A rehab clinic wants a smart knee brace for patients relearning controlled leg exercises. It should measure how the knee bends and how the thigh muscle works, and prompt the wearer with a mild TENS pulse when a movement goes wrong. The therapist sets the limits from a phone. It guides; it doesn't move the leg or carry body weight. Expect 20 a year, each made for one scanned leg, and aim for 400 euros in parts and making, with next to nothing spent up front per patient.

The first patient's thigh is 450 mm round at 100 mm above the knee axis and 505 at 250 above. The calf is 375 round at 120 below and 350 at 240 below, and the knee is 90 mm across. I need free movement from straight to at least 80 degrees, then a definite end both ways that takes 10 N m, the weight of shank and foot. At full bend, keep hard edges behind the knee 15 mm apart. Stay under 550 mm long and 1 kg, and no more than 85 mm from the knee's middle on the inner side, or it knocks the other leg. Off the leg, it should survive a hand's 100 N across it. It goes on a seated patient without tools and without pushing the foot through anything.

Sessions need three hours on a charge. The pulse should be adjustable from zero to at least 20 mA and never pass 35. It must die within 3 seconds if the electronics hang, and can't be live while a charging or computer lead is plugged in. The wearer needs an off switch within reach. It's used indoors, dry and supervised. The clinic's technicians will keep changing the electronics, so they must get at everything easily.

# The design

**What the leg asks of the brace**

The hard load is the end of travel: 10 N m, or 5 N m a hinge if there are two. At the calf cuff's middle, 180.5 mm from the axis, that is 10,000 / 180.5 = 55 N on the leg. The other demands are a close fit, wires that cross a moving knee, and a stimulus that fails to "off".

**Decisions**

1. **Printed to the scan.** Shells formed over a cast would need a new cast for each patient. Filament printing needs no tool, so it suits 20 different braces a year and the price aim. Shells, struts and stop rings are PLA. The box is PETG, because the charger in it reaches about 60 °C, at which PLA sags.

2. **Cuffs that split on the leg's middle plane.** A closed tube would have to go over the foot. Instead, each cuff has an outer and an inner half, drawn together by two straps. The thigh cuff is an oval of 200 x 151 mm, 159 long; the calf cuff is 134 round and 125 long; walls are 5. Tapered tongues draw the halves into line, and their parallel 12 mm keep both hinges on one axis with the seams up to 8 apart.

3. **Foam makes the taper.** The shells stay nearly straight, and foam fits them to the wearer. Calf liners 4 and 8 thick leave bores of 58 and 54 radius. With both seams 5 open, the girths are 2π x 58 + 10 = 374 and 2π x 54 + 10 = 349 mm. Fitting pads 20 and 8 thick do the same for the thigh.

4. **Two hinges.** One hinge would take all 10 N m. For the same stress, its thigh neck would have to be √2 x 15 = 21 mm wide, and the cuffs could twist about it. Two hinges share the load and leave 102 mm between them for the 90 mm knee.

5. **A thin bearing with a large bore.** The 6808 (40 x 52 x 7) leaves room inside for stops and cables. A 6008 has the same bore but is 8 mm thicker. It would bring the inner hinge from 77 to 85 mm from the knee's middle, at the limit before the seams open at all. Printed seats scatter, so both rings are bonded with epoxy in a 0.15 mm gap, and twelve ribs centre each while it sets.

6. **Stops inside the hinge, at 0 and 92 degrees.** The cuffs would meet behind the knee at about 104. At 92 their rims are 27 mm apart. A 160-degree lug in the calf cup meets a 108-degree dog, which leaves 360 - 160 - 108 = 92 degrees. Rubber bumpers on the dog soften the blow and help both hinges share it.

7. **A stop that lets go before the brace breaks.** The dog belongs to a ring that lies loose in the thigh strut's hollow boss. One nylon M4 screw keeps it from turning. For each hinge at 5 N m:

| Place | Working | Against |
|---|---|---|
| Bumper, 10.6 mm from the axis | 5,000 / 10.6 = 472 N; / 64 mm² = 7.4 MPa | rubber, to be tested |
| Bearing | 472 N | 3.4 kN |
| Screw, 16.1 mm from the axis, no friction | 5,000 / 16.1 = 311 N | shears at about 350 N |
| Thigh neck, 15 x 7 | 5,000 / (7 x 15² / 6) = 19 MPa, about 23 at the blend | PLA, about 45 MPa along its layers |

   The screw alone holds 350 x 16.1 = 5.6 N m. The boss pushes back on the ring with about 0.8 of the bumper's force, 16 mm from the axis, so a friction of µ raises the release to 5.6 / (1 - 1.2µ). On bare PLA a dry ring, at about 0.4, would hold to 10.8 N m, and a neck breaks at about 10. So PTFE tape, 0.25 thick, lines the boss. Glue doesn't hold on it, so it springs outward there, and a rib between its ends keeps it from turning with the ring. With 0.05 greased and 0.2 dry, I estimate release at 6 to 7.4 N m a hinge. At 7.4, the neck sees about 34 MPa. A new screw goes in from behind and pushes the sheared end into a pocket of the ring.

8. **Cables through the axis.** A loop outside the 58 mm cup would have to give 29 x 1.61 rad = 47 mm over the travel, and it would snag. The shank sensor's cable and the calf pad's lead run down a hollow spigot on the outer stop ring. They then lie in a loose flat coil of 170 mm under a cover, which opens and closes like a clock spring.

9. **Two inertial sensors give the angle.** A sensor on the axis would take the cables' place. One inertial sensor sits on the breadboard, the other is potted flush in the calf shell. Resin would shut it in for good, so the potting is soft silicone, which peels out. The ankle liner presses it into its pocket.

10. **Bought modules in an open box.** A dedicated controller board would be smaller, but its layout cost falls on few braces and technicians couldn't rewire it. Controller, radio, thigh sensor and regulator plug into a breadboard. Only the stimulator and a small lockout board are made for this product.

11. **A stimulus that fails to off.** The relay's normally open contact feeds the stimulator, so lost power ends the pulse. Its level lasts only while the controller keeps toggling a pin. Five volts at either USB socket makes the lockout board part the cell from the converter. A transformer isolates the pads, and an isolator the muscle electrodes, from USB's ground. A rocker in the box's knee-end wall is the wearer's stop.

**Making it**

- Shells: PLA, upright on the knee-end rim, so that they need little support beyond the openings and tongues.
- Thigh struts: PLA, on the disc, so that layers run along the neck.
- Calf struts: PLA, cup down on rim and lug. The bearing's seat is upright and its cone overhangs by 45 degrees, so neither rests on support.
- Stop rings and cable cover: solid PLA.
- Box: PETG, on its floor.
- Straps, tabs, hook strips, foam and bumpers: laser-cut flat.
- Stimulator and lockout boards: FR4, etched and reflowed.
- Bought: bearings, screws, nuts, inserts, cell, modules, plugs, gel pads, electrodes, PTFE tape and the printed warning label.

**Putting it together**

1. Melt in the inserts and line each boss with PTFE tape. Bond bumpers to the rings, grease each ring, turn it once in its boss and fit its screw.
2. Degrease the boss, then bond bearing and calf strut.
3. Put square nuts in the shells, pot the calf sensor in silicone, and stick the muscle board and isolator in the well under the box.
4. Screw the hinges to the shells. Lay the leg cables and coil, then add cover, foam, pads and electrodes.
5. Close the halves, bond strips and straps, and screw on the box from inside the cuff. Stick the warning label on the front of its seat.
6. Fit and wire the modules, with the cell connected last. Test level, cut-off and lockout on a dummy load before any fitting.

For service, four tabs free the inner half, and three keyed plugs and two screws free the box.

**Check against the brief**

The model below still lacks three changes that I call for here: plug-worked switches, thinner foam at the calf's pad, and rear rims that can't pinch after a stop lets go. They hold up its release to any patient.

- Measuring and prompting: sensors, electrodes and radio are in the model; the controller's and phone's software isn't, and has to be written and tested.
- Travel: met, 0 to 92 degrees against 80.
- 10 N m at the ends: not shown. Without friction the screw has only 13% in hand for a single load, so poor sharing, or fatigue of the nylon, could release one hinge early. The sharing and the screw's life at 311 N have to be worked out, then tested; a stronger screw would need a stronger neck.
- Gap behind the knee: met, 27 mm at the stop against 15; about 20 under full load is an estimate, to be tested.
- Length: met, 499 mm straight, under 550.
- Inner side: met, 77 mm with the halves touching and 81 with the seams 8 open, of 85 allowed.
- Mass: about 880 g by estimate, to be weighed; a tenth more still passes.
- 100 N across the empty brace: to be tested; I estimate 25 MPa in the thigh necks.
- Fit: knee met, with 102 mm. The foam suits both girths of the calf on paper, but the pads' cushions narrow the cuffs further: at the calf's pad to 335 + 10 = 345 mm, where the leg has about 373. Liners and cushion there must together be 28 / π = 9 mm thinner across the leg, less what their squeeze is shown to give; calf and thigh are to be confirmed on the patient.
- Putting on: met; the cuffs open and close by tabs.
- Three hours: 3.7 V x 1.1 Ah / 1 W = 4.1 h on paper, if the relay closes only for prompts; to be tested.
- Stimulus: designed for 0 to 25 mA through 1 kilohm, 30 at most, and an end within 2 seconds of a hang; to be tested. Whether one failed part could drive it past 35 mA is still to be worked out.
- No stimulus with a lead in: met by the circuit for a lead that carries 5 V, to be proved on each brace. Missed for a dead lead, which does not trip the lockout; the transformer still isolates the pads. Each USB socket must get a small switch that the plug itself opens, in the line from cell to converter; room for both has to be found.
- Off switch: met; the rocker is on the outer thigh, 103 mm above the knee axis.
- Access: met for everything in the open box; the muscle board and isolator come out once the box is off, and the calf sensor peels out with its silicone once the ankle liner is off. How well the silicone peels, holds and seals against sweat is to be tested.
- 400 euros: not costed; parts and making hours must be priced before release. Printing without tools, laser-cut soft parts and bought modules serve it.

Trade-offs that I accept, except the first, which stays open:

- After a release, only the leg keeps the rims apart, so squatting and kneeling in the brace are forbidden. A label on the thigh cuff, on the front of the box's seat where a seated wearer sees it, says so, and that the brace comes off as soon as a stop lets go. But a label holds nothing apart: the rear rims must be cut back to clear each other at the leg's deepest bend, or get a second stop.
- The PTFE tape, which lets the ring slip even when dry, leaves the boss a wall of 3.4 mm in place of 3.65. The boss and the release, greased and dry, are to be tested before any fitting.
- The hinges are bonded shut, so a worn bearing means a new hinge.
- The box is open and the radio stands 39 mm above its rim, so it suits only dry, supervised use.

design.py (build123d, millimetres) builds the pieces and their assembly, and ends with product, the parts list, where each made piece names the folder of its shop programs. Its other words: bodies: what moves as one, the first standing still; joins: how the copies of a body hold; joints: a tree, each at 0 in the pose drawn; holds_by: the pair that keeps a setting, or hand, or load; stops: copies that meet at the end of a range; cables: drawn only; order: each copy with the way it comes from, and how far; show: about six seconds of the product at work; stands: false if it is held, hung or bolted down; in_place: wound, tied or threaded where it sits; yearly: how many are made in a year; spec: the ratings, loads, sizes and flows of such a product. Part 1 of 3:

FILE: design.py
"""Smart rehabilitation knee orthosis: a passive printed brace that measures the knee and prompts the wearer by TENS."""
import functools
import math
from itertools import accumulate

from build123d import *


# The brace lies on its inner side. The knee axis is z, the thigh runs along +x and the front of the leg is -y.
# Pieces of the frame are built about the middle of the knee; heights are taken from the leg's middle plane.
MID = 77  # middle plane to the outside of each hinge
POSE = 24.5
FLEXION = 92  # the rims of the cuffs are then 27 apart behind the knee, and still 20 with 10 N m on the stops; they would meet at 104
WALL = 5
EDGE, STRUT_EDGE = 1.2, 0.8  # rounding of the cuffs' openings and of the struts
BREAK, CALF_BREAK = 0.8, 0.5  # chamfer of the rims and seams, where they face the skin

# Thigh cuff: an oval of four arcs
THIGH_FROM, THIGH_TO = 97, 256
THIGH_Y = 6  # the thigh's middle lies behind the knee axis
THIGH_A, THIGH_B, THIGH_END_R = 100, 75.5, 62
THIGH_END_Y = THIGH_A - THIGH_END_R
CROWN_R = (THIGH_END_Y**2 + THIGH_B**2 - THIGH_END_R**2) / (2 * (THIGH_B - THIGH_END_R))
CROWN_Z = THIGH_B - CROWN_R
THIGH_WINDOW = (174, 53, 54.5, 65)  # middle, half length, half height, and the depth at which that height holds
THIGH_SLOTS = [(x, a) for x in (114, 239) for a in (-26, 26)] + [(114, 0), (239, 6)]  # place along the leg, angle round the crown
THIGH_SLOT = (22, 9)
THIGH_VENTS = [  # angle round the crown, outline
    (-17, [(148, -13), (153, -9), (162, -7), (173, -2), (184, -3), (193, 4), (200, 9), (206, 15), (216, 14), (226, 10), (234, 13), (241, 14), (243, 10), (237, 5), (229, 2), (218, 4), (208, 2), (200, -5), (191, -12), (182, -12), (171, -10), (161, -15), (152, -17)]),
    (0, [(172, -15), (179, -23), (188, -24), (195, -16), (200, -6), (208, 3), (211, 13), (202, 18), (191, 11), (180, 2)]),
    (0, [(136, -22), (147, -24), (156, -12), (158, 2), (167, 14), (162, 23), (150, 18), (144, 3), (136, -9)]),
    (17, [(140, 8), (152, 2), (168, 3), (182, -5), (197, -4), (212, 0), (220, 8), (210, 12), (196, 7), (184, 8), (168, 14), (152, 13)]),
]

# Seat of the box: a channel on the outer thigh shell, with slots for the straps
SEAT_W, SEAT_GAP, SEAT_TOP, SEAT_FLOOR, SEAT_LAND = 84, 72.8, 88, 77, 79
SEAT_CORNER, STRAP_SLOT, SEAT_GROOVE = 3, 2.3, 2.5
WARNING_L, WARNING_H, WARNING_T, WARNING_Z = 90, 16, 0.3, 78  # a label on the seat's front, between the straps, where a seated wearer sees it

# Calf cuff: round, with a slight waist
CALF_FROM, CALF_TO, CALF_R = 118, 243, 67
CALF_WAIST = [(160, 67), (178, 66.2), (197, 65.6), (217, 67)]
CALF_WINDOW = (180, 41, 43.5, 52)
CALF_SLOTS = [(x, a) for x in (135, 225) for a in (-43, 43)]
CALF_SLOT = (18, 12, 4)
OUTER_CALF_VENTS = [  # angle from the side of the leg toward its front, outline
    (5, [(227, -23), (222, -19), (218, -10), (217, 0), (217, 10), (219, 18), (223, 22), (227, 19), (229, 12), (229, 4), (228, -3), (230, -11), (230, -19)]),
    (23, [(206, -15), (201, -13), (196, -6), (190, 1), (183, 5), (180, 9), (182, 14), (188, 14), (194, 10), (199, 3), (206, -3), (208, -10)]),
    (23, [(182, -16), (176, -15), (171, -9), (166, -6), (162, -9), (160, -14), (157, -18), (152, -16), (148, -10), (148, -2), (150, 6), (152, 14), (155, 18), (159, 15), (161, 9), (167, 6), (175, 3), (182, -2), (185, -9)]),
    (-13, [(200, 15), (200, 10), (196, 4), (197, -3), (197, -9), (192, -13), (185, -14), (183, -6), (185, 2), (188, 9), (193, 14)]),
    (-13, [(179, 18), (179, 12), (175, 6), (172, 0), (171, -5), (168, -12), (164, -17), (160, -13), (159, -4), (160, 4), (165, 9), (169, 15), (174, 19)]),
    (-9, [(148, -4), (150, -10), (147, -14), (141, -12), (134, -9), (131, 0), (131, 9), (134, 15), (139, 14), (142, 9), (143, 3)]),
    (25, [(141, 2), (139, -3), (135, -6), (129, -6), (127, 0), (132, 5), (137, 6)]),
]
INNER_CALF_VENTS = [
    (-3, [(159, -7), (155, -12), (148, -10), (142, -2), (140, 8), (146, 12), (152, 4), (157, -1)]),
    (8, [(167, -21), (165, -13), (165, -5), (159, 2), (155, 10), (156, 20), (163, 23), (168, 15), (171, 4), (177, -5), (177, -17), (173, -23)]),
    (25, [(212, -16), (211, -7), (204, 1), (194, 5), (189, 9), (185, 14), (180, 12), (180, 4), (187, -3), (197, -8), (202, -17), (207, -20)]),
    (27, [(226, -6), (219, -6), (214, 1), (215, 7), (222, 7), (227, 2)]),
    (-20, [(205, 8), (203, -2), (205, -12), (198, -16), (191, -11), (189, 0), (192, 11), (199, 14)]),
]

# Each cuff parts on the middle plane to let the leg in. The halves butt only when the brace is empty: on the leg, the foam holds them 5 apart until the straps squeeze it.
# Tongues of the inner shells lap inside the outer shells. Their tips draw the halves into line, and their parallel part keeps both hinges on one axis up to a seam of 8
TONGUE_H, TONGUE_GUIDE, TONGUE_ROOT, TONGUE_TIP = 16, 12, (15, 2.2), (8, 1)  # height, its parallel part, length and thickness at root and tip
TONGUE_SET, TONGUE_PLAY = 0.2, 0.3  # set back from the skin, and all round in the pocket
THIGH_SEAMS = [(x, THIGH_Y + s * (THIGH_A - WALL)) for x in (109, 241.5) for s in (-1, 1)]
CALF_SEAMS = [(x, s * (CALF_R - WALL)) for x in (128.5, 232) for s in (-1, 1)]

# Struts: a disc or cup, a neck and a fork that curves with the cuff
NECK_TO, FORK_TIP, NECK_BLEND = 32, 16, 14  # the flat part ends here; the tips end this far from the middle plane; radius between neck and disc
DISC_D, DISC_T, THIGH_NECK = 48, 7, 15
THIGH_FORK_EDGE = [(45, 9.8), (54, 14), (64, 21.5), (75, 34), (85, 51), (90, 65), (93.5, 88), (95, 112)]
THIGH_FORK_ROWS = [(NECK_TO, MID, DISC_T, 0), (38, 76.9, 7, 0.2), (45, 76.7, 7, 0.5), (58, 76.4, 6.8, 0.9), (71, 76.1, 5.4, 1), (84, 75.8, 4.7, 1), (THIGH_FROM, THIGH_B, WALL, 1)]  # x, crown, thickness, share of the cuff's curve
THIGH_FORK_HOLE = (51, 5.5, 20.5)  # apex, half width there and at the rim
CUP_D, CUP_BACK, CUP_FLOOR, CUP_RIM, CALF_NECK, CALF_NECK_T = 58, 53, 57.2, 65, 20, 7
CALF_FORK_EDGE = [(50, 10.3), (64, 13), (81, 21), (96, 33), (107, 46), (113, 58), (115.5, 72)]
CALF_FORK_ROWS = [(NECK_TO + 6, CUP_BACK + CALF_NECK_T, CALF_NECK_T, 0), (45, 60.6, 7, 0.3), (54, 61.6, 6.9, 0.7), (70, 63.4, 6.8, 1), (86, 64.9, 6, 1), (102, 66.1, 5.2, 1), (CALF_FROM, CALF_R, WALL, 1)]
CALF_FORK_HOLE = (59.5, 4.5, 16.5)
FORK_GRIP = 8  # under the heads of the fork screws
FORK_SCREW_L, FORK_BOLT_L, BOLT_HOLE, NUT_SEAT = 16, 50, 3.3, 155
SCREW_DEPTH = 2.8  # of a fork screw's axis under the cuff's outside
THIGH_SCREW_ANGLE, CALF_SCREW_ANGLE = 35, 58  # round the crown, round the calf
# The fork screws go into square nuts that lie in slots of the wall, under the straps. Round each, the wall rises by 0.8 toward the leg in a smooth swell
SQUARE_NUT, SQUARE_NUT_T, SQUARE_NUT_AT, NUT_PLAY = 5.5, 1.8, 5.4, 0.2
RIM_SWELL = (0.5, 2.5, 10)  # its middle lies so far inside the screw's axis; half thickness, half width
SHELL_SWELL = [(0, *RIM_SWELL), (9, *RIM_SWELL), (22, 0.5, 1.2, 5)]
FORK_SWELL = [(0, *RIM_SWELL), (-FORK_GRIP, -0.2, 3.2, 5)]
INSERT_D, INSERT_L, INSERT_HOLE, M3_CLEAR, M3_HEAD_ROOM = 4, 5, 7, 3.4, 6.4  # heat-set inserts

# Hinge: a sealed 6808 bearing. Both rings are bonded all round with epoxy, which takes up the scatter of the printed seats; ribs only centre them while it sets.
# The inner ring lies against a shoulder, the outer on a 45 degree cone, which prints without support. The inner bond of 750 mm2 holds 1500 N along the axis, and bears a stop's push with 3 MPa
BEARING_D, BEARING_OD, BEARING_B, BEARING_EDGE, BALL_CIRCLE, BALL_D, BALLS = 40, 52, 7, 0.25, 46, 3, 28
BEARING_Z = CUP_RIM - BEARING_B
SEAT_PLAY, RIBS, RIB_D, LEAD_IN = 0.3, 12, 1.6, 0.5
SHOULDER_D, BOSS_END = 43, BEARING_Z + 0.4
# Stops: a lug on the cup's floor meets rubber bumpers on the dog of a stop ring, which lies loose in the hollow boss. The bumpers make both hinges share the load.
# Only a nylon screw keeps the ring from turning. It shears at about 350 N, which with the ring's friction on PTFE is 6 to 7.4 N m a hinge: above its 5 in use, and below the 10 that breaks a neck.
# The hinge then turns free and stays whole, and a new screw goes in from behind
RING_D, RING_PLAY, RING_FOOT, RING_TOP = 32, 0.2, CUP_RIM + 0.6, 73.4
SLEEVE_T, SLEEVE_RIB = 0.25, 2  # the rib stands in the boss between the tape's ends, on the side that bears no load
# On bare PLA a dry ring would bind like a brake shoe, so PTFE tape lines the boss. The ring's back and the flutes of its rim take PTFE grease for plastics, and it is turned round once before the screw goes in.
# The boss's outside is degreased before the bearing is bonded
GREASE_FLUTES, GREASE_FLUTE_D = 6, 1.2
DOG_ANGLE, DOG_MIDDLE = 108, 90  # over its bumpers; it lies behind the axis, under the screw
LUG_ANGLE, LUG_MIDDLE = 360 - DOG_ANGLE - FLEXION, DOG_MIDDLE + FLEXION / 2
LUG_IN, LUG_OUT, LUG_ROOT = 5.2, 15.6, 0.8  # its top is level with the cup's rim, and both are printed on the bed
BUMPER_L, BUMPER_H, BUMPER_T = 10, 6.4, 1.5
SHEAR_D, SHEAR_L, SHEAR_SEAT, SHEAR_Z, SHEAR_INSERT_D, SHEAR_ROOM = 4, 10, 21.3, 69.5, 5, 5.6
# The hinge is bonded shut, so the screw's hole opens into a curved pocket of the ring. A new screw pushes the sheared end in there, where it rolls aside and stays; there is room for five.
# The screw is set flush with its insert, and locked by a dab of sealing lacquer
STUB_IN, STUB_OUT, STUB_ANGLE = 5.8, 11.8, 180

# Straps of soft loop tape are bonded to the back of the outer shells and drawn round the inner ones; their tabs close on strips of hook tape, which are bonded to the outer shells only
TAPE_T, STRAP_GAP = 1.5, 2
STRAP_ROOT, THIGH_STRAP_END, CALF_STRAP_END = 30, 10, 55  # strap and hook strip meet so many degrees above the rear seam, and below the front one
THIGH_STRAP_W, THIGH_STRAPS, THIGH_TAB_W, THIGH_TAB_ARC, THIGH_TABS = 25, (114.5, 239), 26, 82, (9, -5)
# The calf's tapes are narrow, so hook strip and tab run on round the inner shell, and still lap by 70 with both seams 8 open
CALF_STRAP_W, CALF_STRAPS, CALF_TAB_W, CALF_TAB_ARC, CALF_TAB_TURN = 13, (126.5, 235.5), 15, 94, -28
# Foam gives the straight cuffs the leg's taper, and is chosen for the wearer. Closed and unsqueezed, the calf's girths are 364 and 339, and 335 at the stimulator's pad
LINER_W, LINER_ARC, LINERS, LINER_T, ANKLE_LINER_T = 24, 176, (131, 230), 4, 8
# Fitting pads lie over the thigh's front and rear seams, and bring its girths to 439 and 496
FITTING_ARC, KNEE_FITTING, HIP_FITTING = 80, (109.5, 22, 20), (245, 18, 8)  # place along the leg, width, thickness

# Box; its own origin is the middle of its underside
BOX_X, BOX_L, BOX_W, BOX_H, BOX_WALL, BOX_FLOOR = 177, 148, 72, 22, 2.5, 3
BOX_Z = MID + SEAT_LAND
BOX_SCREWS, BOX_SCREW_L, BOX_GRIP = [(-24, 10), (24, 10)], 10, 4.6  # from inside the cuff, over two vents; unplugged, the box comes off with its boards in it
DECK = 9.4  # the ribs under the breadboard and the relay, in whole layers
CABLE_SLOT = (44, -8, 9, 9)  # x, y, length, width
PITCH, PIN_D, PIN_L, HEADER, PCB = 2.54, 0.8, 5, 2.5, 1.6
BREAD_AT, BREAD_L, BREAD_W, BREAD_H, COLUMNS = (27.8, 14.8), 82.5, 35.5, 9.5, 30
STRIP_AT, STRIP_W = (-1.5, -7.9), 9.5
BREAD_TOP = DECK + BREAD_H
RELAY_AT, RELAY_L, RELAY_W = (-27.2, 14), 26, 34
RELAY_RELIEF = (9, 1.3, 12)  # width, depth and foot of a recess in which the wires turn out of the relay's terminals
USB_NOTCH = (12, 1.8)  # under a USB mini-B plug, whose grip is 10.6 x 8.5 at most
CHARGER_AT, CHARGER_L, CHARGER_W = (-57.8, 24.5, 4.4), 26, 17
BOOST_AT, BOOST_L, BOOST_W = (-3, -23, 6), 43, 20
CELL_AT, CELL_D, CELL_L = (-69.5, -24, 12.5), 18, 43
SWITCH_AT, SWITCH_CUT = (-1, 13.3), (19.4, 13)
WALL_HOLE = (-23.5, 11, 3)
LOCKOUT_AT, LOCKOUT_L, LOCKOUT_W, LOCKOUT_PIN = (-51, -8, 4.6), 14, 15, (4.8, 2 * PITCH)  # behind the cell; pin 1 of its five
STIM_AT, STIM_L, STIM_W = (39.6, -23, 7), 40, 20
STIM_HOLES, STIM_HOLE_D = [(-16.8, 6.8), (16.8, -6.8)], 2.4
TRIMMER_AT, TRIMMER_LEADS, LEAD_HOLE = (-9, -2), [(k * PITCH, 0) for k in (-1, 0, 1)], 0.8
CAPACITOR, CAN_D, CAN_L, CAN_RISE, CAN_LEADS = Pos(8, 6.5) * Rot(0, 0, -30), 5, 11, 8.5, [(0, -1), (0, 1)]
# No two plugs of the stimulator are alike: the supply has a keyed JST ZH of two ways, the controller one of three, and the transformer a 2.54 header.
# The middle one of the three ways is empty, so the supply's plug closes no circuit there. Both ZH plugs lift out beside the capacitor
STIM_IN, STIM_CONTROL, STIM_OUT = (16.2, 8), (11, -8), (0.4, 7.7)  # pin 1 of each
ZH_PITCH, ZH_PIN = 1.5, 3.4  # pitch and height of the ZH pins; they take 1 A, and leads of 0.8 to 1.1
TRANSFORMER_AT, TRANSFORMER = (65.7, -26.7, 6), (11, 13, 13)  # a potted EE10 core of 12 mm2, 100 and 1000 turns: 300 V microseconds at 0.25 T
SOCKET_PITCH, SOCKET_T, SOCKET_L, PLUG_IN, PLUG_OUT = 1.25, 4, 8.5, 3, 2.5  # keyed plugs of the leg cables
SOCKET_X = {2: 52, 3: 60.8, 4: 67}  # by their pins: pads, EMG, shank sensor; the EMG's stands edgewise, 4 clear of the pads'

# A well in the seat, closed by the box and walled off from the skin, holds the EMG board, its isolator and the cables' slack
WELL_L, WELL_W, WELL_FLOOR, PILLAR_D = 91, 67, 74, 10
WELL_MOUTH = (140, -27.5, 18, 9)  # x, y, length and width of the opening through which the leg cables and their plugs pass
EMG_AT, EMG_L, EMG_W = (177, 10), 36, 18
ISOLATOR_AT, ISOLATOR_L, ISOLATOR_W = (182, -11), 30, 15

# Two highly flexible cables cross the knee inside the outer hinge. Near the skin they lie sunk in grooves, held by dabs of hot-melt; they part at both ends, and peel out to be renewed
SENSOR_CABLE, PAD_LEAD, GROOVE_PLAY, GROOVE_COVER = 1.6, 1.2, 0.4, 0.3
PAIR_W = SENSOR_CABLE + PAD_LEAD
TUNNEL_W, TUNNEL_H = 7.5, 3.5  # through the shoulder; it passes the calf's plug
THIGH_RUN, THIGH_RUN_ANGLE = (0, -1, -4, -12, -19, -26, -28.3), -17  # y at each row of the fork, and the angle in the cuff
SENSOR_RUN, CALF_PLUG_ANGLE, SENSOR_RUN_ANGLE = (-PAD_LEAD / 2, -1.5, -5.5, -11.5, -19.5, -28, -31.9), -31, -33
LEAD_RUN, LEAD_RUN_ANGLE = (SENSOR_CABLE / 2, 2.8, 6, 11.5, 18.5, 26, 29.1), 28
# A hollow spigot of the stop ring leads them through the cup's floor, so that their tight bends stand still. Under a cover they then lie in a loose flat coil of 170,
# which opens and closes like a clock spring: they are not twisted, and their curvature changes by 8% either way
SPIGOT_D, CABLE_BORE, RING_SLOT_ANGLE, RING_SLOT_Z = 9.4, 7, 50, 67.2
COVER_D, COVER_WALL, COVER_T, COVER_SUNK, COVER_NOTCH, COIL_H = 46, 1.6, 1.2, 1.2, 9, 2.1
COIL_TOP = CUP_BACK + COVER_SUNK
COVER_Z = COIL_TOP - COIL_H - COVER_T
COIL_IN_BEND, COIL_OUT_BEND, COIL_R = 5, 6, 18.6
# The sensor's cable ends in a slim plug, which lies with its socket in a pocket behind the first liner
CALF_SOCKET_X, CALF_SOCKET_PITCH, CALF_SOCKET_T, CALF_SOCKET_FLOOR, CALF_SOCKET_POCKET = 130, 1, 2.9, 65.3, (17, 7.6)

# The shank's sensor is potted flush in the wall in soft silicone, which peels out; it lies behind a liner, and has a short lead to that socket
CALF_IMU_X, CALF_IMU_ANGLE, CALF_IMU_FLOOR, CALF_IMU_POCKET = LINERS[1], -27, 65.4, (21.6, 16.6)

# Pads and electrodes sit on soft foam, which the straps squeeze against the leg by up to half. It narrows the thigh's bore to 129 toward the knee
THIGH_CUSHION_X, THIGH_CUSHION_L, THIGH_CUSHION_ARC, THIGH_CUSHION_T, CUSHION_HOLE = 165, 128, 54, 12, 9
CALF_CUSHION_ARC, CALF_CUSHION_T, CALF_CUSHION_HOLE, LEAD_WAY = 50, 8, 6, 4
PAD_T, THIGH_PAD, THIGH_PAD_AT, CALF_PAD = 1.5, 40, (158, -17), (22, 40)
ELECTRODE_D, ELECTRODES = 20, [(x, 11.5) for x in (165, 190, 215)]

BASE = (Align.CENTER, Align.CENTER, Align.MIN)
TOP = (Align.CENTER, Align.CENTER, Align.MAX)


def polar(r, angle, centre=(0, 0)):
    return (centre[0] + r * math.cos(math.radians(angle)), centre[1] + r * math.sin(math.radians(angle)))


def on_crown(x, angle, depth=0):
    """A place on the thigh cuff's crown: x along the leg, z out of the wall."""
    return Pos(x, THIGH_Y, CROWN_Z) * Rot(-angle, 0, 0) * Pos(0, 0, CROWN_R - depth)


def on_calf(x, angle, depth=0):
    return Pos(x, 0, 0) * Rot(-angle, 0, 0) * Pos(0, 0, CALF_R - depth)


ALONG = Rot(0, -90, 0)  # turns a screw so that its shank points away from the knee
THIGH_SCREWS = [on_crown(THIGH_FROM, s * THIGH_SCREW_ANGLE, SCREW_DEPTH) for s in (-1, 1)]
CALF_SCREWS = [on_calf(CALF_FROM, s * CALF_SCREW_ANGLE, SCREW_DEPTH) for s in (-1, 1)]
CALF_BOLTS = [on_calf(CALF_FROM, s * CALF_SCREW_ANGLE, WALL / 2) for s in (-1, 1)]


def belt(circles, start, end):
    """The arcs (centre, radius, from, to) of a band that is drawn anticlockwise round the circles."""
    angles = [start]
    for (a, r), (b, s) in zip(circles, circles[1:]):
        turn = math.degrees(math.atan2(b[1] - a[1], b[0] - a[0]) - math.acos((r - s) / math.dist(a, b)))
        angles.append(angles[-1] + (turn - angles[-1]) % 360)
    angles.append(angles[-1] + (end - angles[-1]) % 360)
    return [(c, r, a, b) for (c, r), a, b in zip(circles, angles, angles[1:])]


def band(arcs, thickness, width):
    """A tape that lies on the outside of the arcs, centred on x = 0."""
    with BuildPart() as tape:
        with BuildSketch(Plane.YZ):
            with BuildLine():
                sides = [[CenterArc(c, r + out, a, b - a) for c, r, a, b in arcs] for out in (0, thickness)]
                for side in sides:
                    for first, second in zip(side, side[1:]):
                        Line(first @ 1, second @ 0)
                Line(sides[0][0] @ 0, sides[1][0] @ 0)
                Line(sides[0][-1] @ 1, sides[1][-1] @ 1)
            make_face()
        extrude(amount=width / 2, both=True)
    return tape.part


def blocks(*rows):
    """Small parts on a module: (x, y, z, length, width, height), each standing on its z."""
    for x, y, z, *size in rows:
        with Locations((x, y, z)):
            Box(*size, align=BASE)


def groove(places, width, depth):
    """The cutter of a cable's groove, through places whose z points into the wall."""
    with BuildPart() as cutter:
        for place in places:
            with BuildSketch(Plane(place * Pos(0, 0, depth) * Rot(0, 90, 0))):
                Rectangle(depth + 2, width, align=(Align.MIN, Align.CENTER))
        loft(ruled=True)
    return cutter.part


def sector(r0, r1, middle, angle, z=0):
    with BuildSketch(Plane.XY.offset(z)) as sketch:
        with BuildLine():
            arcs = [CenterArc((0, 0), r, middle - angle / 2, angle) for r in (r0, r1)]
            Line(arcs[0] @ 0, arcs[1] @ 0)
            Line(arcs[0] @ 1, arcs[1] @ 1)
        make_face()
    return sketch.sketch


# ---------------------------------------------------------------- cuffs
def thigh_half(inset):
    """Half of the thigh's section at the knee-end rim, inset from the outside."""
    turn = math.degrees(math.atan2(-CROWN_Z, THIGH_END_Y))
    with BuildSketch(Plane.YZ.offset(THIGH_FROM)) as sketch:
        with BuildLine():
            rear = CenterArc((THIGH_Y + THIGH_END_Y, 0), THIGH_END_R - inset, 0, turn)
            CenterArc((THIGH_Y, CROWN_Z), CROWN_R - inset, turn, 180 - 2 * turn)
            front = CenterArc((THIGH_Y - THIGH_END_Y, 0), THIGH_END_R - inset, 180 - turn, turn)
            Line(front @ 1, rear @ 0)
        make_face()
    return sketch.sketch


def window(size, y, way, apex):
    """The cutter of a front or rear window; it flares, so that the edge stands nearly square to the wall."""
    x, length, height, depth = size
    with BuildPart() as cutter:
        for out in (depth - 20, depth + 40):
            with BuildSketch(Plane.XZ.offset(-y - way * out)):
                with Locations((x, 0)):
                    Ellipse(length, height * (out + apex) / (depth + apex))
        loft(ruled=True)
    return cutter.part


def vent(place, outline):
    with BuildPart() as cutter:
        with BuildSketch(Plane(place)):
            with BuildLine():
                Spline(outline, periodic=True)
            make_face()
        extrude(amount=12, both=True)
    return cutter.part


def slot(place, length, width, corner=0):
    with BuildPart() as cutter:
        with BuildSketch(Plane(place * Pos(0, 0, 2))):
            if corner:
                RectangleRounded(length, width, corner)
            else:
                SlotOverall(length, width)
        extrude(amount=-10)
    return cutter.part


def soften(part, start, end):
    """Rounds the edges where windows, vents and slots meet the inside and the outside of a plain shell."""
    skins = [f for f in part.faces() if f.geom_type in (GeomType.CYLINDER, GeomType.REVOLUTION) and f.bounding_box().size.X > 20 and f.area > 250]
    edges = [e for f in skins for e in f.edges()]
    edges = [e for e in edges if edges.count(e) == 1 and e.center().Z > 0.1 and start + 0.1 < e.center().X < end - 0.1]
    return part.fillet(EDGE, edges)


def swells(places, sections):
    """Low, round swells of the wall at the fork screws."""
    with BuildPart() as pads:
        for place in places:
            for x, inward, *half in sections:
                with BuildSketch(Plane(place * Pos(x, 0, -inward) * Rot(0, 90, 0))):
                    Ellipse(*half)
            loft(ruled=True)
    return pads.part


def rim_nuts(places):
    add(swells(places, SHELL_SWELL))
    with Locations(*[p * ALONG for p in places]):
        Cylinder(BOLT_HOLE / 2, FORK_SCREW_L - FORK_GRIP + 1, align=TOP, mode=Mode.SUBTRACT)
        with Locations((0, 0, -SQUARE_NUT_AT)):
            Box(2 * WALL, SQUARE_NUT + NUT_PLAY, SQUARE_NUT_T + NUT_PLAY, align=TOP, mode=Mode.SUBTRACT)


def tongues(seams, play=0):
    """The tongues, or with play the pockets that take them, which are open toward the leg."""
    inward = 3 if play else 0
    with BuildPart() as wedges:
        for x, y in seams:
            for z, (length, thick) in ((-2, TONGUE_ROOT), (TONGUE_GUIDE + play, TONGUE_ROOT), (TONGUE_H + play, TONGUE_TIP)):
                with BuildSketch(Plane.XY.offset(z)):
                    with Locations((x, y + math.copysign(1, y) * (TONGUE_SET + (thick + play - inward) / 2))):
                        Rectangle(length + 2 * play, thick + play + inward)
            loft(ruled=True)
    return wedges.part


def thigh_shell(cutters=()):
    with BuildPart() as shell:
        extrude(thigh_half(0), THIGH_TO - THIGH_FROM, dir=(1, 0, 0))
        extrude(thigh_half(WALL), THIGH_TO - THIGH_FROM, dir=(1, 0, 0), mode=Mode.SUBTRACT)
        add([window(THIGH_WINDOW, THIGH_Y, way, 40) for way in (-1, 1)] + list(cutters), mode=Mode.SUBTRACT)
        add(soften(shell.part, THIGH_FROM, THIGH_TO), mode=Mode.REPLACE)
        rims = [e for k in (0, -1) for e in shell.faces().sort_by(Axis.X)[k].edges().filter_by(GeomType.CIRCLE)]
        chamfer([e for e in rims if min(abs(e.radius - (r - WALL)) for r in (THIGH_END_R, CROWN_R)) < 0.1], BREAK)
        with BuildSketch(Plane.YZ.offset(THIGH_FROM)):
            with Locations(*[(THIGH_Y + s * (THIGH_A - WALL), 0) for s in (-1, 1)]):
                RegularPolygon(BREAK, 4)
        extrude(amount=THIGH_TO - THIGH_FROM, mode=Mode.SUBTRACT)
    return shell.part


FRONT_END, REAR_END = (THIGH_Y - THIGH_END_Y, 0), (THIGH_Y + THIGH_END_Y, 0)
TAPE_R = math.floor(CROWN_R)  # the tape runs straight for a moment between two arcs
SEAT_CORNERS = [((s * (SEAT_W / 2 - SEAT_CORNER), SEAT_FLOOR - SEAT_CORNER), SEAT_CORNER) for s in (1, -1)]
THIGH_STRAP_ARCS = belt([(FRONT_END, THIGH_END_R), ((THIGH_Y, TAPE_R - THIGH_B), TAPE_R), (REAR_END, THIGH_END_R)], 180 + THIGH_STRAP_END + STRAP_GAP, STRAP_ROOT)
THIGH_HOOK_ARCS = belt([(REAR_END, THIGH_END_R), ((THIGH_Y, THIGH_B - TAPE_R), TAPE_R), *SEAT_CORNERS, (FRONT_END, THIGH_END_R)], STRAP_ROOT + STRAP_GAP, 180 + THIGH_STRAP_END - STRAP_GAP)
THIGH_TAB_ARCS = [((0, 0), THIGH_END_R + TAPE_T, 180 - THIGH_TAB_ARC / 2, 180 + THIGH_TAB_ARC / 2)]
CALF_STRAP_ARCS = [((0, 0), CALF_R, 180 - STRAP_ROOT, 360 - CALF_STRAP_END - STRAP_GAP)]
CALF_HOOK_ARCS = [((0, 0), CALF_R, STRAP_GAP - CALF_STRAP_END, 180 - STRAP_ROOT - STRAP_GAP)]
CALF_TAB_ARCS = [((0, 0), CALF_R + TAPE_T, -CALF_TAB_ARC / 2, CALF_TAB_ARC / 2)]
LINER_ARCS, ANKLE_LINER_ARCS = ([((0, 0), CALF_R - WALL - thick, 90 - LINER_ARC / 2, 90 + LINER_ARC / 2)] for thick in (LINER_T, ANKLE_LINER_T))
KNEE_FITTING_ARCS, HIP_FITTING_ARCS = ([((0, 0), THIGH_END_R - WALL - thick, -FITTING_ARC / 2, FITTING_ARC / 2)] for _, _, thick in (KNEE_FITTING, HIP_FITTING))
THIGH_CUSHION_R, CALF_CUSHION_R = CROWN_R - WALL - THIGH_CUSHION_T, CALF_R - WALL - LINER_T - CALF_CUSHION_T
THIGH_CUSHION_ARCS = [((THIGH_Y, CROWN_Z), THIGH_CUSHION_R, 90 - THIGH_CUSHION_ARC / 2, 90 + THIGH_CUSHION_ARC / 2)]
CALF_CUSHION_ARCS = [((0, 0), CALF_CUSHION_R, 90 - CALF_CUSHION_ARC / 2, 90 + CALF_CUSHION_ARC / 2)]
CUSHION_HOLES = [(x - THIGH_CUSHION_X, a) for x, a in (THIGH_PAD_AT, *ELECTRODES, *[(BOX_X + x, math.degrees((y - THIGH_Y) / CROWN_R)) for x, y in BOX_SCREWS])]
CALF_IMU_SEAT = on_calf(CALF_IMU_X, CALF_IMU_ANGLE, CALF_R - CALF_IMU_FLOOR)
IMU_IN_SEAT = Rot(0, 180, 0)
SENSOR_DEPTH, LEAD_DEPTH = SENSOR_CABLE + GROOVE_COVER, PAD_LEAD + GROOVE_COVER
THIGH_WAY = [on_crown(x, THIGH_RUN_ANGLE, WALL) for x in (THIGH_FROM - 1, WELL_MOUTH[0])]
SENSOR_WAY = [*[on_calf(x, CALF_PLUG_ANGLE, WALL) for x in (CALF_FROM - 1, LINERS[0] + LINER_W / 2)], *[on_calf(x, SENSOR_RUN_ANGLE, CALF_R - r + WALL) for x, r in (*CALF_WAIST, (CALF_IMU_X - 8, CALF_R))]]
CALF_SOCKET_SEAT = on_calf(CALF_SOCKET_X, CALF_PLUG_ANGLE, CALF_R - CALF_SOCKET_FLOOR)
LEAD_WAY_IN = [on_calf(x, LEAD_RUN_ANGLE, WALL) for x in (CALF_FROM - 1, LINERS[0] + 2)]


def make_outer_thigh_shell():
    length, middle = THIGH_TO - THIGH_FROM, (THIGH_FROM + THIGH_TO) / 2
    with BuildPart() as seat:
        with Locations((middle, 0, SEAT_TOP)):
            Box(length, SEAT_W, 30, align=TOP)
        extrude(thigh_half(WALL / 2), length, dir=(1, 0, 0), mode=Mode.SUBTRACT)
        with Locations((middle, 0, SEAT_FLOOR)):
            Box(length, SEAT_GAP, SEAT_TOP, align=BASE, mode=Mode.SUBTRACT)
        between = THIGH_STRAPS[1] - THIGH_STRAPS[0]
        with Locations((sum(THIGH_STRAPS) / 2, 0, SEAT_FLOOR)):
            Box(between - THIGH_STRAP_W - 2, SEAT_GAP, SEAT_LAND - SEAT_FLOOR, align=BASE)
            with Locations((0, -SEAT_W / 2), (0, SEAT_W / 2)):
                Box(between, 2 * SEAT_GROOVE, STRAP_SLOT, align=BASE, mode=Mode.SUBTRACT)
        with Locations(*[(x, 0, 0) for x in THIGH_STRAPS]):
            add(band([(*SEAT_CORNERS[0], 0, 90), (*SEAT_CORNERS[1], 90, 180)], STRAP_SLOT, THIGH_STRAP_W + 2), mode=Mode.SUBTRACT)
    with BuildPart() as shell:
        add(thigh_shell())
        add(seat.part)
        rim_nuts(THIGH_SCREWS)
        add(tongues(THIGH_SEAMS, TONGUE_PLAY), mode=Mode.SUBTRACT)
        with BuildSketch(Plane.XY.offset(WELL_FLOOR)):
            with Locations((BOX_X, 0)):
                RectangleRounded(WELL_L, WELL_W, 4)
                with Locations(*BOX_SCREWS):
                    Circle(PILLAR_D / 2, mode=Mode.SUBTRACT)
        extrude(amount=SEAT_LAND - WELL_FLOOR, mode=Mode.SUBTRACT)
        with Locations(*[(BOX_X + x, y, SEAT_LAND - BOX_GRIP) for x, y in BOX_SCREWS]):  # the heads lie 1 under the wall
            Cylinder(M3_CLEAR / 2, BOX_GRIP, align=BASE, mode=Mode.SUBTRACT)
            Cylinder(M3_HEAD_ROOM / 2, 8, align=TOP, mode=Mode.SUBTRACT)
        with BuildSketch(Plane.XY.offset(WELL_FLOOR)):
            with Locations(WELL_MOUTH[:2]):
                RectangleRounded(*WELL_MOUTH[2:], 3)
        extrude(amount=-12, mode=Mode.SUBTRACT)
        add(groove(THIGH_WAY, PAIR_W + GROOVE_PLAY, SENSOR_DEPTH), mode=Mode.SUBTRACT)
        with Locations(*[on_crown(x, a, WALL + 1) for x, a in (THIGH_PAD_AT, *ELECTRODES)]):  # their leads, sealed in with silicone
            Cylinder(LEAD_WAY / 2, 11, align=BASE, mode=Mode.SUBTRACT)
    return shell.part


def make_inner_thigh_shell():
    with BuildPart() as shell:
        add(thigh_shell([vent(on_crown(0, a), outline) for a, outline in THIGH_VENTS] + [slot(on_crown(x, a), *THIGH_SLOT) for x, a in THIGH_SLOTS]))
        rim_nuts(THIGH_SCREWS)
        mirror(about=Plane.XY, mode=Mode.REPLACE)
        add(tongues(THIGH_SEAMS))
    return shell.part


def calf_shell(vents):
    with BuildPart() as shell:
        with BuildSketch():
            with BuildLine():
                for inset in (0, WALL):
                    waist = Spline([(x, r - inset) for x, r in CALF_WAIST], tangents=((1, 0), (1, 0)))
                    Line((CALF_FROM, CALF_R - inset), waist @ 0)
                    Line(waist @ 1, (CALF_TO, CALF_R - inset))
                for x in (CALF_FROM, CALF_TO):
                    Line((x, CALF_R), (x, CALF_R - WALL))
            make_face()
        revolve(axis=Axis.X, revolution_arc=180)
        add([window(CALF_WINDOW, 0, way, 25) for way in (-1, 1)], mode=Mode.SUBTRACT)
        add([vent(on_calf(0, a), outline) for a, outline in vents] + [slot(on_calf(x, a), *CALF_SLOT) for x, a in CALF_SLOTS], mode=Mode.SUBTRACT)
        add(soften(shell.part, CALF_FROM, CALF_TO), mode=Mode.REPLACE)
        rims = [e for k in (0, -1) for e in shell.faces().sort_by(Axis.X)[k].edges().filter_by(GeomType.CIRCLE)]
        chamfer([e for e in rims if e.radius < CALF_R - 1], CALF_BREAK)
        with BuildSketch(Plane.YZ.offset(CALF_FROM)):
            with Locations(*[(s * (CALF_R - WALL), 0) for s in (-1, 1)]):
                RegularPolygon(BREAK, 4)
        extrude(amount=CALF_TO - CALF_FROM, mode=Mode.SUBTRACT)
    return shell.part


def make_outer_calf_shell():
    with BuildPart() as shell:
        add(calf_shell(OUTER_CALF_VENTS))
        rim_nuts(CALF_SCREWS)
        add(tongues(CALF_SEAMS, TONGUE_PLAY), mode=Mode.SUBTRACT)
        with Locations(CALF_IMU_SEAT):
            Box(*CALF_IMU_POCKET, 6, align=TOP, mode=Mode.SUBTRACT)
        with Locations(CALF_SOCKET_SEAT * Pos(1, 0, 0)):
            Box(*CALF_SOCKET_POCKET, 6, align=TOP, mode=Mode.SUBTRACT)
        add(groove(SENSOR_WAY, SENSOR_CABLE + GROOVE_PLAY, SENSOR_DEPTH), mode=Mode.SUBTRACT)
        add(groove(LEAD_WAY_IN, PAD_LEAD + GROOVE_PLAY, LEAD_DEPTH), mode=Mode.SUBTRACT)
    return shell.part


def make_inner_calf_shell():
    with BuildPart() as shell:
        add(calf_shell(INNER_CALF_VENTS))
        with Locations(*[p * ALONG for p in CALF_BOLTS]):  # the bolts run through to nuts at the edge of the windows
            with Locations((0, 0, CALF_FROM - NUT_SEAT)):
                Box(12, 7.5, 10, align=TOP, mode=Mode.SUBTRACT)
                Cone(M3_HEAD_ROOM / 2, 2.2, 9, align=BASE)  # a boss, so that the whole face of the nut bears
            Cylinder(BOLT_HOLE / 2, NUT_SEAT - CALF_FROM + 1, align=TOP, mode=Mode.SUBTRACT)
        mirror(about=Plane.XY, mode=Mode.REPLACE)
        add(tongues(CALF_SEAMS))
    return shell.part


# ---------------------------------------------------------------- struts and hinges
def thigh_points(inset):
    turn = math.degrees(math.atan2(-CROWN_Z, THIGH_END_Y))
    ends = [turn * k / 4 for k in range(4)]
    crown = [polar(CROWN_R - inset, turn + (180 - 2 * turn) * k / 10, (THIGH_Y, CROWN_Z)) for k in range(11)]
    return [polar(THIGH_END_R - inset, a, REAR_END) for a in ends] + crown + [polar(THIGH_END_R - inset, 180 - a, FRONT_END) for a in ends[::-1]]


def calf_points(inset):
    return [polar(CALF_R - inset, a) for a in range(0, 181, 12)]


def under_fork(rows, run, middle, radius):
    """Places on the leg side of a fork, one at each row; z points into the wall."""
    slopes = [math.asin((y - middle) / radius) for y in run]
    return [Pos(x, y, crown - thick - share * radius * (1 - math.cos(a))) * Rot(-math.degrees(math.atan(share * math.tan(a))), 0, 0) for (x, crown, thick, share), y, a in zip(rows, run, slopes)]


THIGH_FORK_WAY = under_fork(THIGH_FORK_ROWS, THIGH_RUN, THIGH_Y, CROWN_R - WALL)
SENSOR_FORK_WAY, LEAD_FORK_WAY = ([Pos(COVER_D / 2 - 1, run[0], CUP_BACK), *under_fork(CALF_FORK_ROWS, run, 0, CALF_R - WALL)] for run in (SENSOR_RUN, LEAD_RUN))
SHEAR = Pos(0, SHEAR_SEAT, SHEAR_Z) * Rot(-90, 0, 0)
BUMPERS = [Rot(0, 0, DOG_MIDDLE + s * DOG_ANGLE / 2) * Pos(LUG_OUT - BUMPER_L / 2, 0, CUP_RIM - BUMPER_H / 2) * Rot(s * 90, 0, 0) for s in (-1, 1)]


def strut(eye_d, neck, edge, rows, hole, points, both_sides=False):
    """Neck and fork: flat at the hinge, and curving more and more toward the section of the cuff."""
    flat_to, rim, full = rows[0][0], rows[-1][0], rows[-1][1]
    with BuildSketch() as plan:
        with BuildLine():
            Polyline((flat_to, neck / 2), (0, neck / 2), (0, 0), (rim, 0), (rim, edge[-1][1]), edge[-1])
            Spline((flat_to, neck / 2), *edge, tangents=((1, 0), Vector(edge[-1]) - Vector(edge[-2])))
        make_face()
        mirror(about=Plane.XZ)
        Circle(eye_d / 2)
        fillet(plan.vertices().filter_by_position(Axis.X, 1, eye_d / 2), NECK_BLEND)
    with BuildSketch() as opening:
        Polygon((hole[0], -hole[1]), (rim, -hole[2]), (rim, hole[2]), (hole[0], hole[1]), align=None)
        fillet(opening.vertices().group_by(Axis.X)[0], 4.5)
    steps = list(accumulate(map(math.dist, points(0), points(0)[1:]), initial=0))
    with BuildPart() as fork:
        for x, crown, thick, share in rows:
            with BuildSketch(Plane.YZ.offset(x)):
                with BuildLine():
                    sides = [Edge.make_spline([(y, crown - down - share * (full - inset - z)) for y, z in points(inset)], parameters=steps) for inset, down in ((0, 0), (WALL, thick))]
                    add(sides)
                    Line(sides[0] @ 0, sides[1] @ 0)
                    Line(sides[0] @ 1, sides[1] @ 1)
                make_face()
        loft()
        extrude(plan.sketch.moved(Pos(0, 0, FORK_TIP)), MID, dir=(0, 0, 1), mode=Mode.INTERSECT)
        extrude(opening.sketch, MID + 1, dir=(0, 0, 1), mode=Mode.SUBTRACT)
    with BuildPart() as whole:
        extrude(plan.sketch.moved(Pos(0, 0, rows[0][1])), rows[0][2], dir=(0, 0, -1))
        split(bisect_by=Plane.YZ.offset(flat_to), keep=Keep.BOTTOM)
        add(fork.part)
        skins = ShapeList(f for f in whole.faces() if f.area > 1000 and (f.geom_type == GeomType.BSPLINE or abs(f.normal_at().Z) > 0.99))
        edges = [e for f in skins if both_sides or f.center().Z > rows[0][1] - rows[0][2] / 2 for e in f.edges()]
        fillet([e for e in edges if edges.count(e) == 1 and e.center().X < rim - 0.1 and e.center().Z > FORK_TIP + 0.1], STRUT_EDGE)
    return whole.part


def fork_holes(places):
    with Locations(*[p * Pos(-FORK_GRIP, 0, 0) * ALONG for p in places]):
        Cylinder(BOLT_HOLE / 2, FORK_GRIP + 1, align=TOP, mode=Mode.SUBTRACT)
        Cylinder(M3_HEAD_ROOM / 2, 12, align=BASE, mode=Mode.SUBTRACT)


def cable_clip(place):
    """An open clip under the strut, 15 clear of the knee, in which a drop of hot-melt grips the leg cables."""
    with BuildPart() as clip:
        with Locations((0, 0, 1.5)):
            Box(5, PAIR_W + 4, SENSOR_DEPTH + 1.8, align=TOP)
        chamfer(clip.edges().group_by(Axis.Z)[0], BREAK)
        Box(5, PAIR_W + 0.2, SENSOR_DEPTH + 1, align=TOP, mode=Mode.SUBTRACT)
    return place * clip.part


def seat_ribs(middle, start, end):
    """Round ribs on a bearing's seat; they begin behind its lead-in, on a point."""
    way = math.copysign(1, end - start)
    with BuildPart() as rib:
        with BuildSketch(Plane.XZ):
            Polygon((0, start + way * LEAD_IN), (RIB_D / 4, start + way * LEAD_IN), (RIB_D / 2, start + 3 * way * LEAD_IN), (RIB_D / 2, end), (0, end), align=None)
        revolve(axis=Axis.Z)
    with BuildPart() as ribs:
        with PolarLocations(middle, RIBS, start_angle=180 / RIBS):
            add(rib.part)
    return ribs.part


@functools.cache
def thigh_strut():
    with BuildPart() as part:
        add(strut(DISC_D, THIGH_NECK, THIGH_FORK_EDGE, THIGH_FORK_ROWS, THIGH_FORK_HOLE, thigh_points))
        add(swells(THIGH_SCREWS, FORK_SWELL))
        fork_holes(THIGH_SCREWS)
        with Locations((0, 0, CUP_RIM)):
            Cylinder(SHOULDER_D / 2, MID - DISC_T - CUP_RIM, align=BASE)
            Cylinder((BEARING_D - SEAT_PLAY) / 2, CUP_RIM - BOSS_END, align=TOP)
        chamfer(part.edges().filter_by(GeomType.CIRCLE).filter_by_position(Axis.Z, BOSS_END - 0.01, BOSS_END + 0.01), LEAD_IN)
        add(seat_ribs((BEARING_D - RIB_D) / 2, BOSS_END, CUP_RIM))
        with Locations((0, 0, BOSS_END)):
            Cylinder(RING_D / 2 + RING_PLAY + SLEEVE_T, RING_TOP - BOSS_END, align=BASE, mode=Mode.SUBTRACT)
            Cone(RING_D / 2 + RING_PLAY + SLEEVE_T + LEAD_IN, RING_D / 2 + RING_PLAY + SLEEVE_T, LEAD_IN, align=BASE, mode=Mode.SUBTRACT)
        with Locations((0, -RING_D / 2 - RING_PLAY, BOSS_END + LEAD_IN)):
            Box(SLEEVE_RIB, 1, RING_TOP - BOSS_END - LEAD_IN, align=(Align.CENTER, Align.MAX, Align.MIN))
        with Locations(SHEAR):
            Cylinder(SHEAR_ROOM / 2, DISC_T, align=BASE, mode=Mode.SUBTRACT)
            Cylinder(SHEAR_INSERT_D / 2, SHEAR_L, align=TOP, mode=Mode.SUBTRACT)
    return part.part


def make_outer_thigh_strut():
    with BuildPart() as part:
        add(thigh_strut())
        with Locations((SHOULDER_D / 4 + 1, 0, MID - DISC_T)):
            Box(SHOULDER_D / 2, TUNNEL_W, TUNNEL_H, align=TOP, mode=Mode.SUBTRACT)
        add(cable_clip(Pos(NECK_TO - 3, 0, MID - DISC_T)))
        add(groove([THIGH_FORK_WAY[-3] * Pos(0, 0, -SENSOR_DEPTH - 0.3), *THIGH_FORK_WAY[-2:], THIGH_FORK_WAY[-1] * Pos(1, 0, 0)], PAIR_W + GROOVE_PLAY, SENSOR_DEPTH), mode=Mode.SUBTRACT)
    return part.part


def make_inner_thigh_strut():
    with BuildPart() as part:
        add(thigh_strut())
        mirror(about=Plane.XY, mode=Mode.REPLACE)
    return part.part


@functools.cache
def calf_strut():
    bore, land = (BEARING_OD + SEAT_PLAY) / 2, BEARING_OD / 2 - BEARING_EDGE
    with BuildPart() as part:
        add(strut(CUP_D, CALF_NECK, CALF_FORK_EDGE, CALF_FORK_ROWS, CALF_FORK_HOLE, calf_points, both_sides=True))
        with Locations((0, 0, BEARING_Z)):
            Cylinder(CUP_D / 2, CUP_RIM - BEARING_Z, align=BASE)
        chamfer(part.edges().filter_by(GeomType.CIRCLE).filter_by_position(Axis.Z, CUP_RIM - 0.01, CUP_RIM + 0.01), LEAD_IN)
        with BuildSketch(Plane.XZ):
            Polygon((0, CUP_FLOOR), (land - BEARING_Z + CUP_FLOOR, CUP_FLOOR), (bore, BEARING_Z + bore - land), (bore, CUP_RIM - LEAD_IN), (bore + LEAD_IN, CUP_RIM), (0, CUP_RIM), align=None)
        revolve(axis=Axis.Z, mode=Mode.SUBTRACT)
        add(seat_ribs((BEARING_OD + RIB_D) / 2, CUP_RIM, BEARING_Z))
        extrude(sector(LUG_IN, LUG_OUT, LUG_MIDDLE, LUG_ANGLE, CUP_FLOOR), CUP_RIM - CUP_FLOOR, dir=(0, 0, 1))
        root = part.edges().filter_by_position(Axis.Z, CUP_FLOOR - 0.01, CUP_FLOOR + 0.01)
        fillet([e for e in root if e.geom_type == GeomType.LINE or abs(e.radius - LUG_OUT) < 0.01], LUG_ROOT)
    return part.part

def make_outer_calf_strut():
    with BuildPart() as part:
        add(calf_strut())
        add(swells(CALF_SCREWS, FORK_SWELL))
        fork_holes(CALF_SCREWS)
        with Locations((0, 0, CUP_BACK)):  # the bore for the stop ring's spigot, and the recess of the cable cover
            Cylinder(LUG_IN, CUP_RIM - CUP_BACK, align=BASE, mode=Mode.SUBTRACT)
            Cylinder((COVER_D + SEAT_PLAY) / 2, COVER_SUNK, align=BASE, mode=Mode.SUBTRACT)
        for way, d in ((SENSOR_FORK_WAY, SENSOR_CABLE), (LEAD_FORK_WAY, PAD_LEAD)):
            add(groove([*way, way[-1] * Pos(1, 0, 0)], d + GROOVE_PLAY, d + GROOVE_COVER), mode=Mode.SUBTRACT)
    return part.part


def make_inner_calf_strut():
    with BuildPart() as part:
        add(calf_strut())
        add(swells(CALF_BOLTS, FORK_SWELL))
        fork_holes(CALF_BOLTS)
        mirror(about=Plane.XY, mode=Mode.REPLACE)
    return part.part


def make_inner_stop_ring():
    """A disc that the shear screw holds, with a pocket for its sheared ends and a dog that hangs into the path of the cup's lug."""
    with BuildPart() as ring:
        extrude(sector(SPIGOT_D / 2 - 0.5, RING_D / 2, DOG_MIDDLE, DOG_ANGLE, BOSS_END), RING_FOOT - BOSS_END, dir=(0, 0, 1))
        with Locations(*BUMPERS):
            Box(RING_D / 2, RING_D / 2, 2 * BUMPER_T, mode=Mode.SUBTRACT)
        with Locations((0, 0, RING_FOOT)):
            Cylinder(RING_D / 2, RING_TOP - RING_FOOT, align=BASE)
        chamfer(ring.edges().group_by(Axis.Z)[-1], LEAD_IN)
        with Locations((0, 0, BOSS_END)):
            with PolarLocations(RING_D / 2, GREASE_FLUTES):
                Cylinder(GREASE_FLUTE_D / 2, RING_TOP - BOSS_END, align=BASE, mode=Mode.SUBTRACT)
        with Locations(SHEAR):
            Cylinder((SHEAR_D + NUT_PLAY) / 2, SHEAR_SEAT - STUB_IN, align=TOP, mode=Mode.SUBTRACT)
        extrude(sector(STUB_IN, STUB_OUT, DOG_MIDDLE + STUB_ANGLE / 2, STUB_ANGLE, RING_SLOT_Z), RING_TOP - RING_SLOT_Z, dir=(0, 0, 1), mode=Mode.SUBTRACT)
    return ring.part


def make_outer_stop_ring():
    """The same, with a slot and a hollow spigot for the leg cables, which leave it through a notch."""
    end = COIL_TOP - COIL_H + SEAT_PLAY
    with BuildPart() as ring:
        add(make_inner_stop_ring())
        with Locations((0, 0, end)):
            Cylinder(SPIGOT_D / 2, RING_FOOT - end, align=BASE)
            Cylinder(CABLE_BORE / 2, RING_TOP - end, align=BASE, mode=Mode.SUBTRACT)
            with Locations((-SPIGOT_D / 2, 0, 0)):
                Box(SPIGOT_D, PAIR_W + GROOVE_PLAY, COIL_H + 1, align=BASE, mode=Mode.SUBTRACT)
        with BuildSketch(Plane.XY.offset(RING_SLOT_Z)):
            Polygon((0, -TUNNEL_H), polar(RING_D / 2 + 2, -RING_SLOT_ANGLE / 2), polar(RING_D / 2 + 2, RING_SLOT_ANGLE / 2), (0, TUNNEL_H), align=None)
        extrude(amount=RING_TOP - RING_SLOT_Z, mode=Mode.SUBTRACT)
    return ring.part


def make_ring_sleeve():
    """PTFE tape that lines the boss, open round the shear screw's insert and at the leg cables' tunnel."""
    bore, start = RING_D / 2 + RING_PLAY, BOSS_END + LEAD_IN
    with BuildPart() as sleeve:
        with Locations((0, 0, start)):
            Cylinder(bore + SLEEVE_T, RING_TOP - start, align=BASE)
            Cylinder(bore, RING_TOP - start, align=BASE, mode=Mode.SUBTRACT)
            with Locations((0, -bore, 0)):  # its ends, at the boss's rib
                Box(SLEEVE_RIB + NUT_PLAY, 2, RING_TOP - start, align=BASE, mode=Mode.SUBTRACT)
        with Locations(SHEAR):
            Cylinder(SHEAR_ROOM / 2, SHEAR_L, align=TOP, mode=Mode.SUBTRACT)
        with Locations((SHOULDER_D / 4 + 1, 0, MID - DISC_T)):
            Box(SHOULDER_D / 2, TUNNEL_W, TUNNEL_H, align=TOP, mode=Mode.SUBTRACT)
    return sleeve.part


def make_bumper():
    with BuildPart() as bumper:
        Box(BUMPER_L, BUMPER_H, BUMPER_T, align=BASE)
    return bumper.part


def make_cable_cover():
    """Keeps the leg off the cables' coil."""
    with BuildPart() as cover:
        Cylinder(COVER_D / 2, COVER_T + COIL_H, align=BASE)
        chamfer([cover.edges().group_by(Axis.Z)[k][0] for k in (0, -1)], SEAT_PLAY)
        with Locations((0, 0, COVER_T)):
            Cylinder(COVER_D / 2 - COVER_WALL, COIL_H, align=BASE, mode=Mode.SUBTRACT)
            with Locations((COVER_D / 2, 0, 0)):
                Box(COVER_NOTCH, COVER_NOTCH, COIL_H, align=BASE, mode=Mode.SUBTRACT)
    return cover.part


def bearing_ring(bore, outside, recess=0):
    with BuildPart() as ring:
        with BuildSketch(Plane.XZ) as section:
            with Locations(((bore + outside) / 4, BEARING_B / 2)):
                Rectangle((outside - bore) / 2, BEARING_B)
            chamfer(section.vertices(), BEARING_EDGE)
            with Locations((BALL_CIRCLE / 2, BEARING_B / 2)):
                Circle(BALL_D * 0.52, mode=Mode.SUBTRACT)
            if recess:
                with Locations((0, 0), (0, BEARING_B)):
                    Rectangle(recess, 2, mode=Mode.SUBTRACT)
        revolve(axis=Axis.Z)
    return ring.part


def make_bearing_outer_ring():
    return bearing_ring(BALL_CIRCLE + 1.8, BEARING_OD, 49.8)


def make_bearing_inner_ring():
    return bearing_ring(BEARING_D, BALL_CIRCLE - 1.8)


def make_bearing_seals():
    with BuildPart() as seals:
        with BuildSketch(Plane.XY.offset(0.3), Plane.XY.offset(BEARING_B - 1)):
            Circle(49.8 / 2)
            Circle(BALL_CIRCLE / 2 - 0.8, mode=Mode.SUBTRACT)
        extrude(amount=0.7)
    return seals.part


def make_bearing_balls():
    with BuildPart() as balls:
        with BuildSketch(Plane.XZ):
            with Locations((BALL_CIRCLE / 2, BEARING_B / 2 + 0.6)):
                Rectangle(1, 2.4)
        revolve(axis=Axis.Z)
        with Locations((0, 0, BEARING_B / 2)):
            with PolarLocations(BALL_CIRCLE / 2, BALLS):
                Sphere(BALL_D / 2)
    return balls.part


# ---------------------------------------------------------------- straps, liners and pads
def make_thigh_strap():
    return band(THIGH_STRAP_ARCS, TAPE_T, THIGH_STRAP_W)


def make_thigh_hook_strip():
    return band(THIGH_HOOK_ARCS, TAPE_T, THIGH_STRAP_W)


def make_thigh_tab():
    return band(THIGH_TAB_ARCS, TAPE_T, THIGH_TAB_W)


def make_calf_strap():
    return band(CALF_STRAP_ARCS, TAPE_T, CALF_STRAP_W)


def make_calf_hook_strip():
    return band(CALF_HOOK_ARCS, TAPE_T, CALF_STRAP_W)


def make_calf_tab():
    return band(CALF_TAB_ARCS, TAPE_T, CALF_TAB_W)


def make_liner():
    return band(LINER_ARCS, LINER_T, LINER_W)


def make_pierced_liner():
    """With a hole for the lead of the calf's pad."""
    with BuildPart() as liner:
        add(make_liner())
        with Locations(on_calf(0, LEAD_RUN_ANGLE)):
            Cylinder(LEAD_WAY / 2, 2 * (WALL + LINER_T), align=TOP, mode=Mode.SUBTRACT)
    return liner.part


def make_ankle_liner():
    return band(ANKLE_LINER_ARCS, ANKLE_LINER_T, LINER_W)


def make_knee_fitting_pad():
    _, width, thickness = KNEE_FITTING
    return band(KNEE_FITTING_ARCS, thickness, width)


def make_hip_fitting_pad():
    _, width, thickness = HIP_FITTING
    return band(HIP_FITTING_ARCS, thickness, width)


def make_hinge_pad():
    """Lies on the leg side of the cable cover."""
    with BuildPart() as pad:
        Cylinder(COVER_D / 2, TAPE_T, align=BASE)
    return pad.part


def make_warning_label():
    """It reads: No squatting or kneeling. If a stop lets go, take the brace off."""
    with BuildPart() as label:
        Box(WARNING_L, WARNING_H, WARNING_T, align=BASE)
    return label.part


def make_thigh_cushion():
    """With holes for the leads and the box's screws."""
    with BuildPart() as cushion:
        add(band(THIGH_CUSHION_ARCS, THIGH_CUSHION_T, THIGH_CUSHION_L))
        with Locations(*[on_crown(x, a) for x, a in CUSHION_HOLES]):
            Cylinder(CUSHION_HOLE / 2, 2 * THIGH_CUSHION_T, align=TOP, mode=Mode.SUBTRACT)
    return cushion.part


def make_calf_cushion():
    with BuildPart() as cushion:
        add(band(CALF_CUSHION_ARCS, CALF_CUSHION_T, CALF_PAD[0]))
        Cylinder(CALF_CUSHION_HOLE / 2, CALF_R, align=BASE, mode=Mode.SUBTRACT)
    return cushion.part


def make_sensor_potting():
    """What fills the pocket round the shank's sensor, up to the inside of the wall."""
    with BuildPart() as potting:
        Box(*CALF_IMU_POCKET, 6, align=TOP)
        with Locations(Pos(0, 0, -CALF_IMU_FLOOR) * Rot(0, 90, 0)):
            Cylinder(CALF_R - WALL, 2 * CALF_IMU_POCKET[0], mode=Mode.SUBTRACT)
        with Locations(IMU_IN_SEAT):
            add([make_inertial_board(), make_inertial_chips(), make_inertial_capacitor(), make_inertial_lamp()], mode=Mode.SUBTRACT)
    return potting.part


def gel_pad(radius, length, width):
    """A pad that lies against the inside of a cushion of that radius; its origin is the middle of its back."""
    half = math.degrees(width / 2 / radius)
    return band([((0, -radius), radius - PAD_T, 90 - half, 90 + half)], PAD_T, length)


def make_thigh_pad():
    return gel_pad(THIGH_CUSHION_R, THIGH_PAD, THIGH_PAD)


def make_calf_pad():
    return gel_pad(CALF_CUSHION_R, *CALF_PAD)


def make_emg_electrode():
    with BuildPart() as electrode:
        add(gel_pad(THIGH_CUSHION_R, ELECTRODE_D + 2, ELECTRODE_D + 2))
        Cylinder(ELECTRODE_D / 2, 10, mode=Mode.INTERSECT)
    return electrode.part
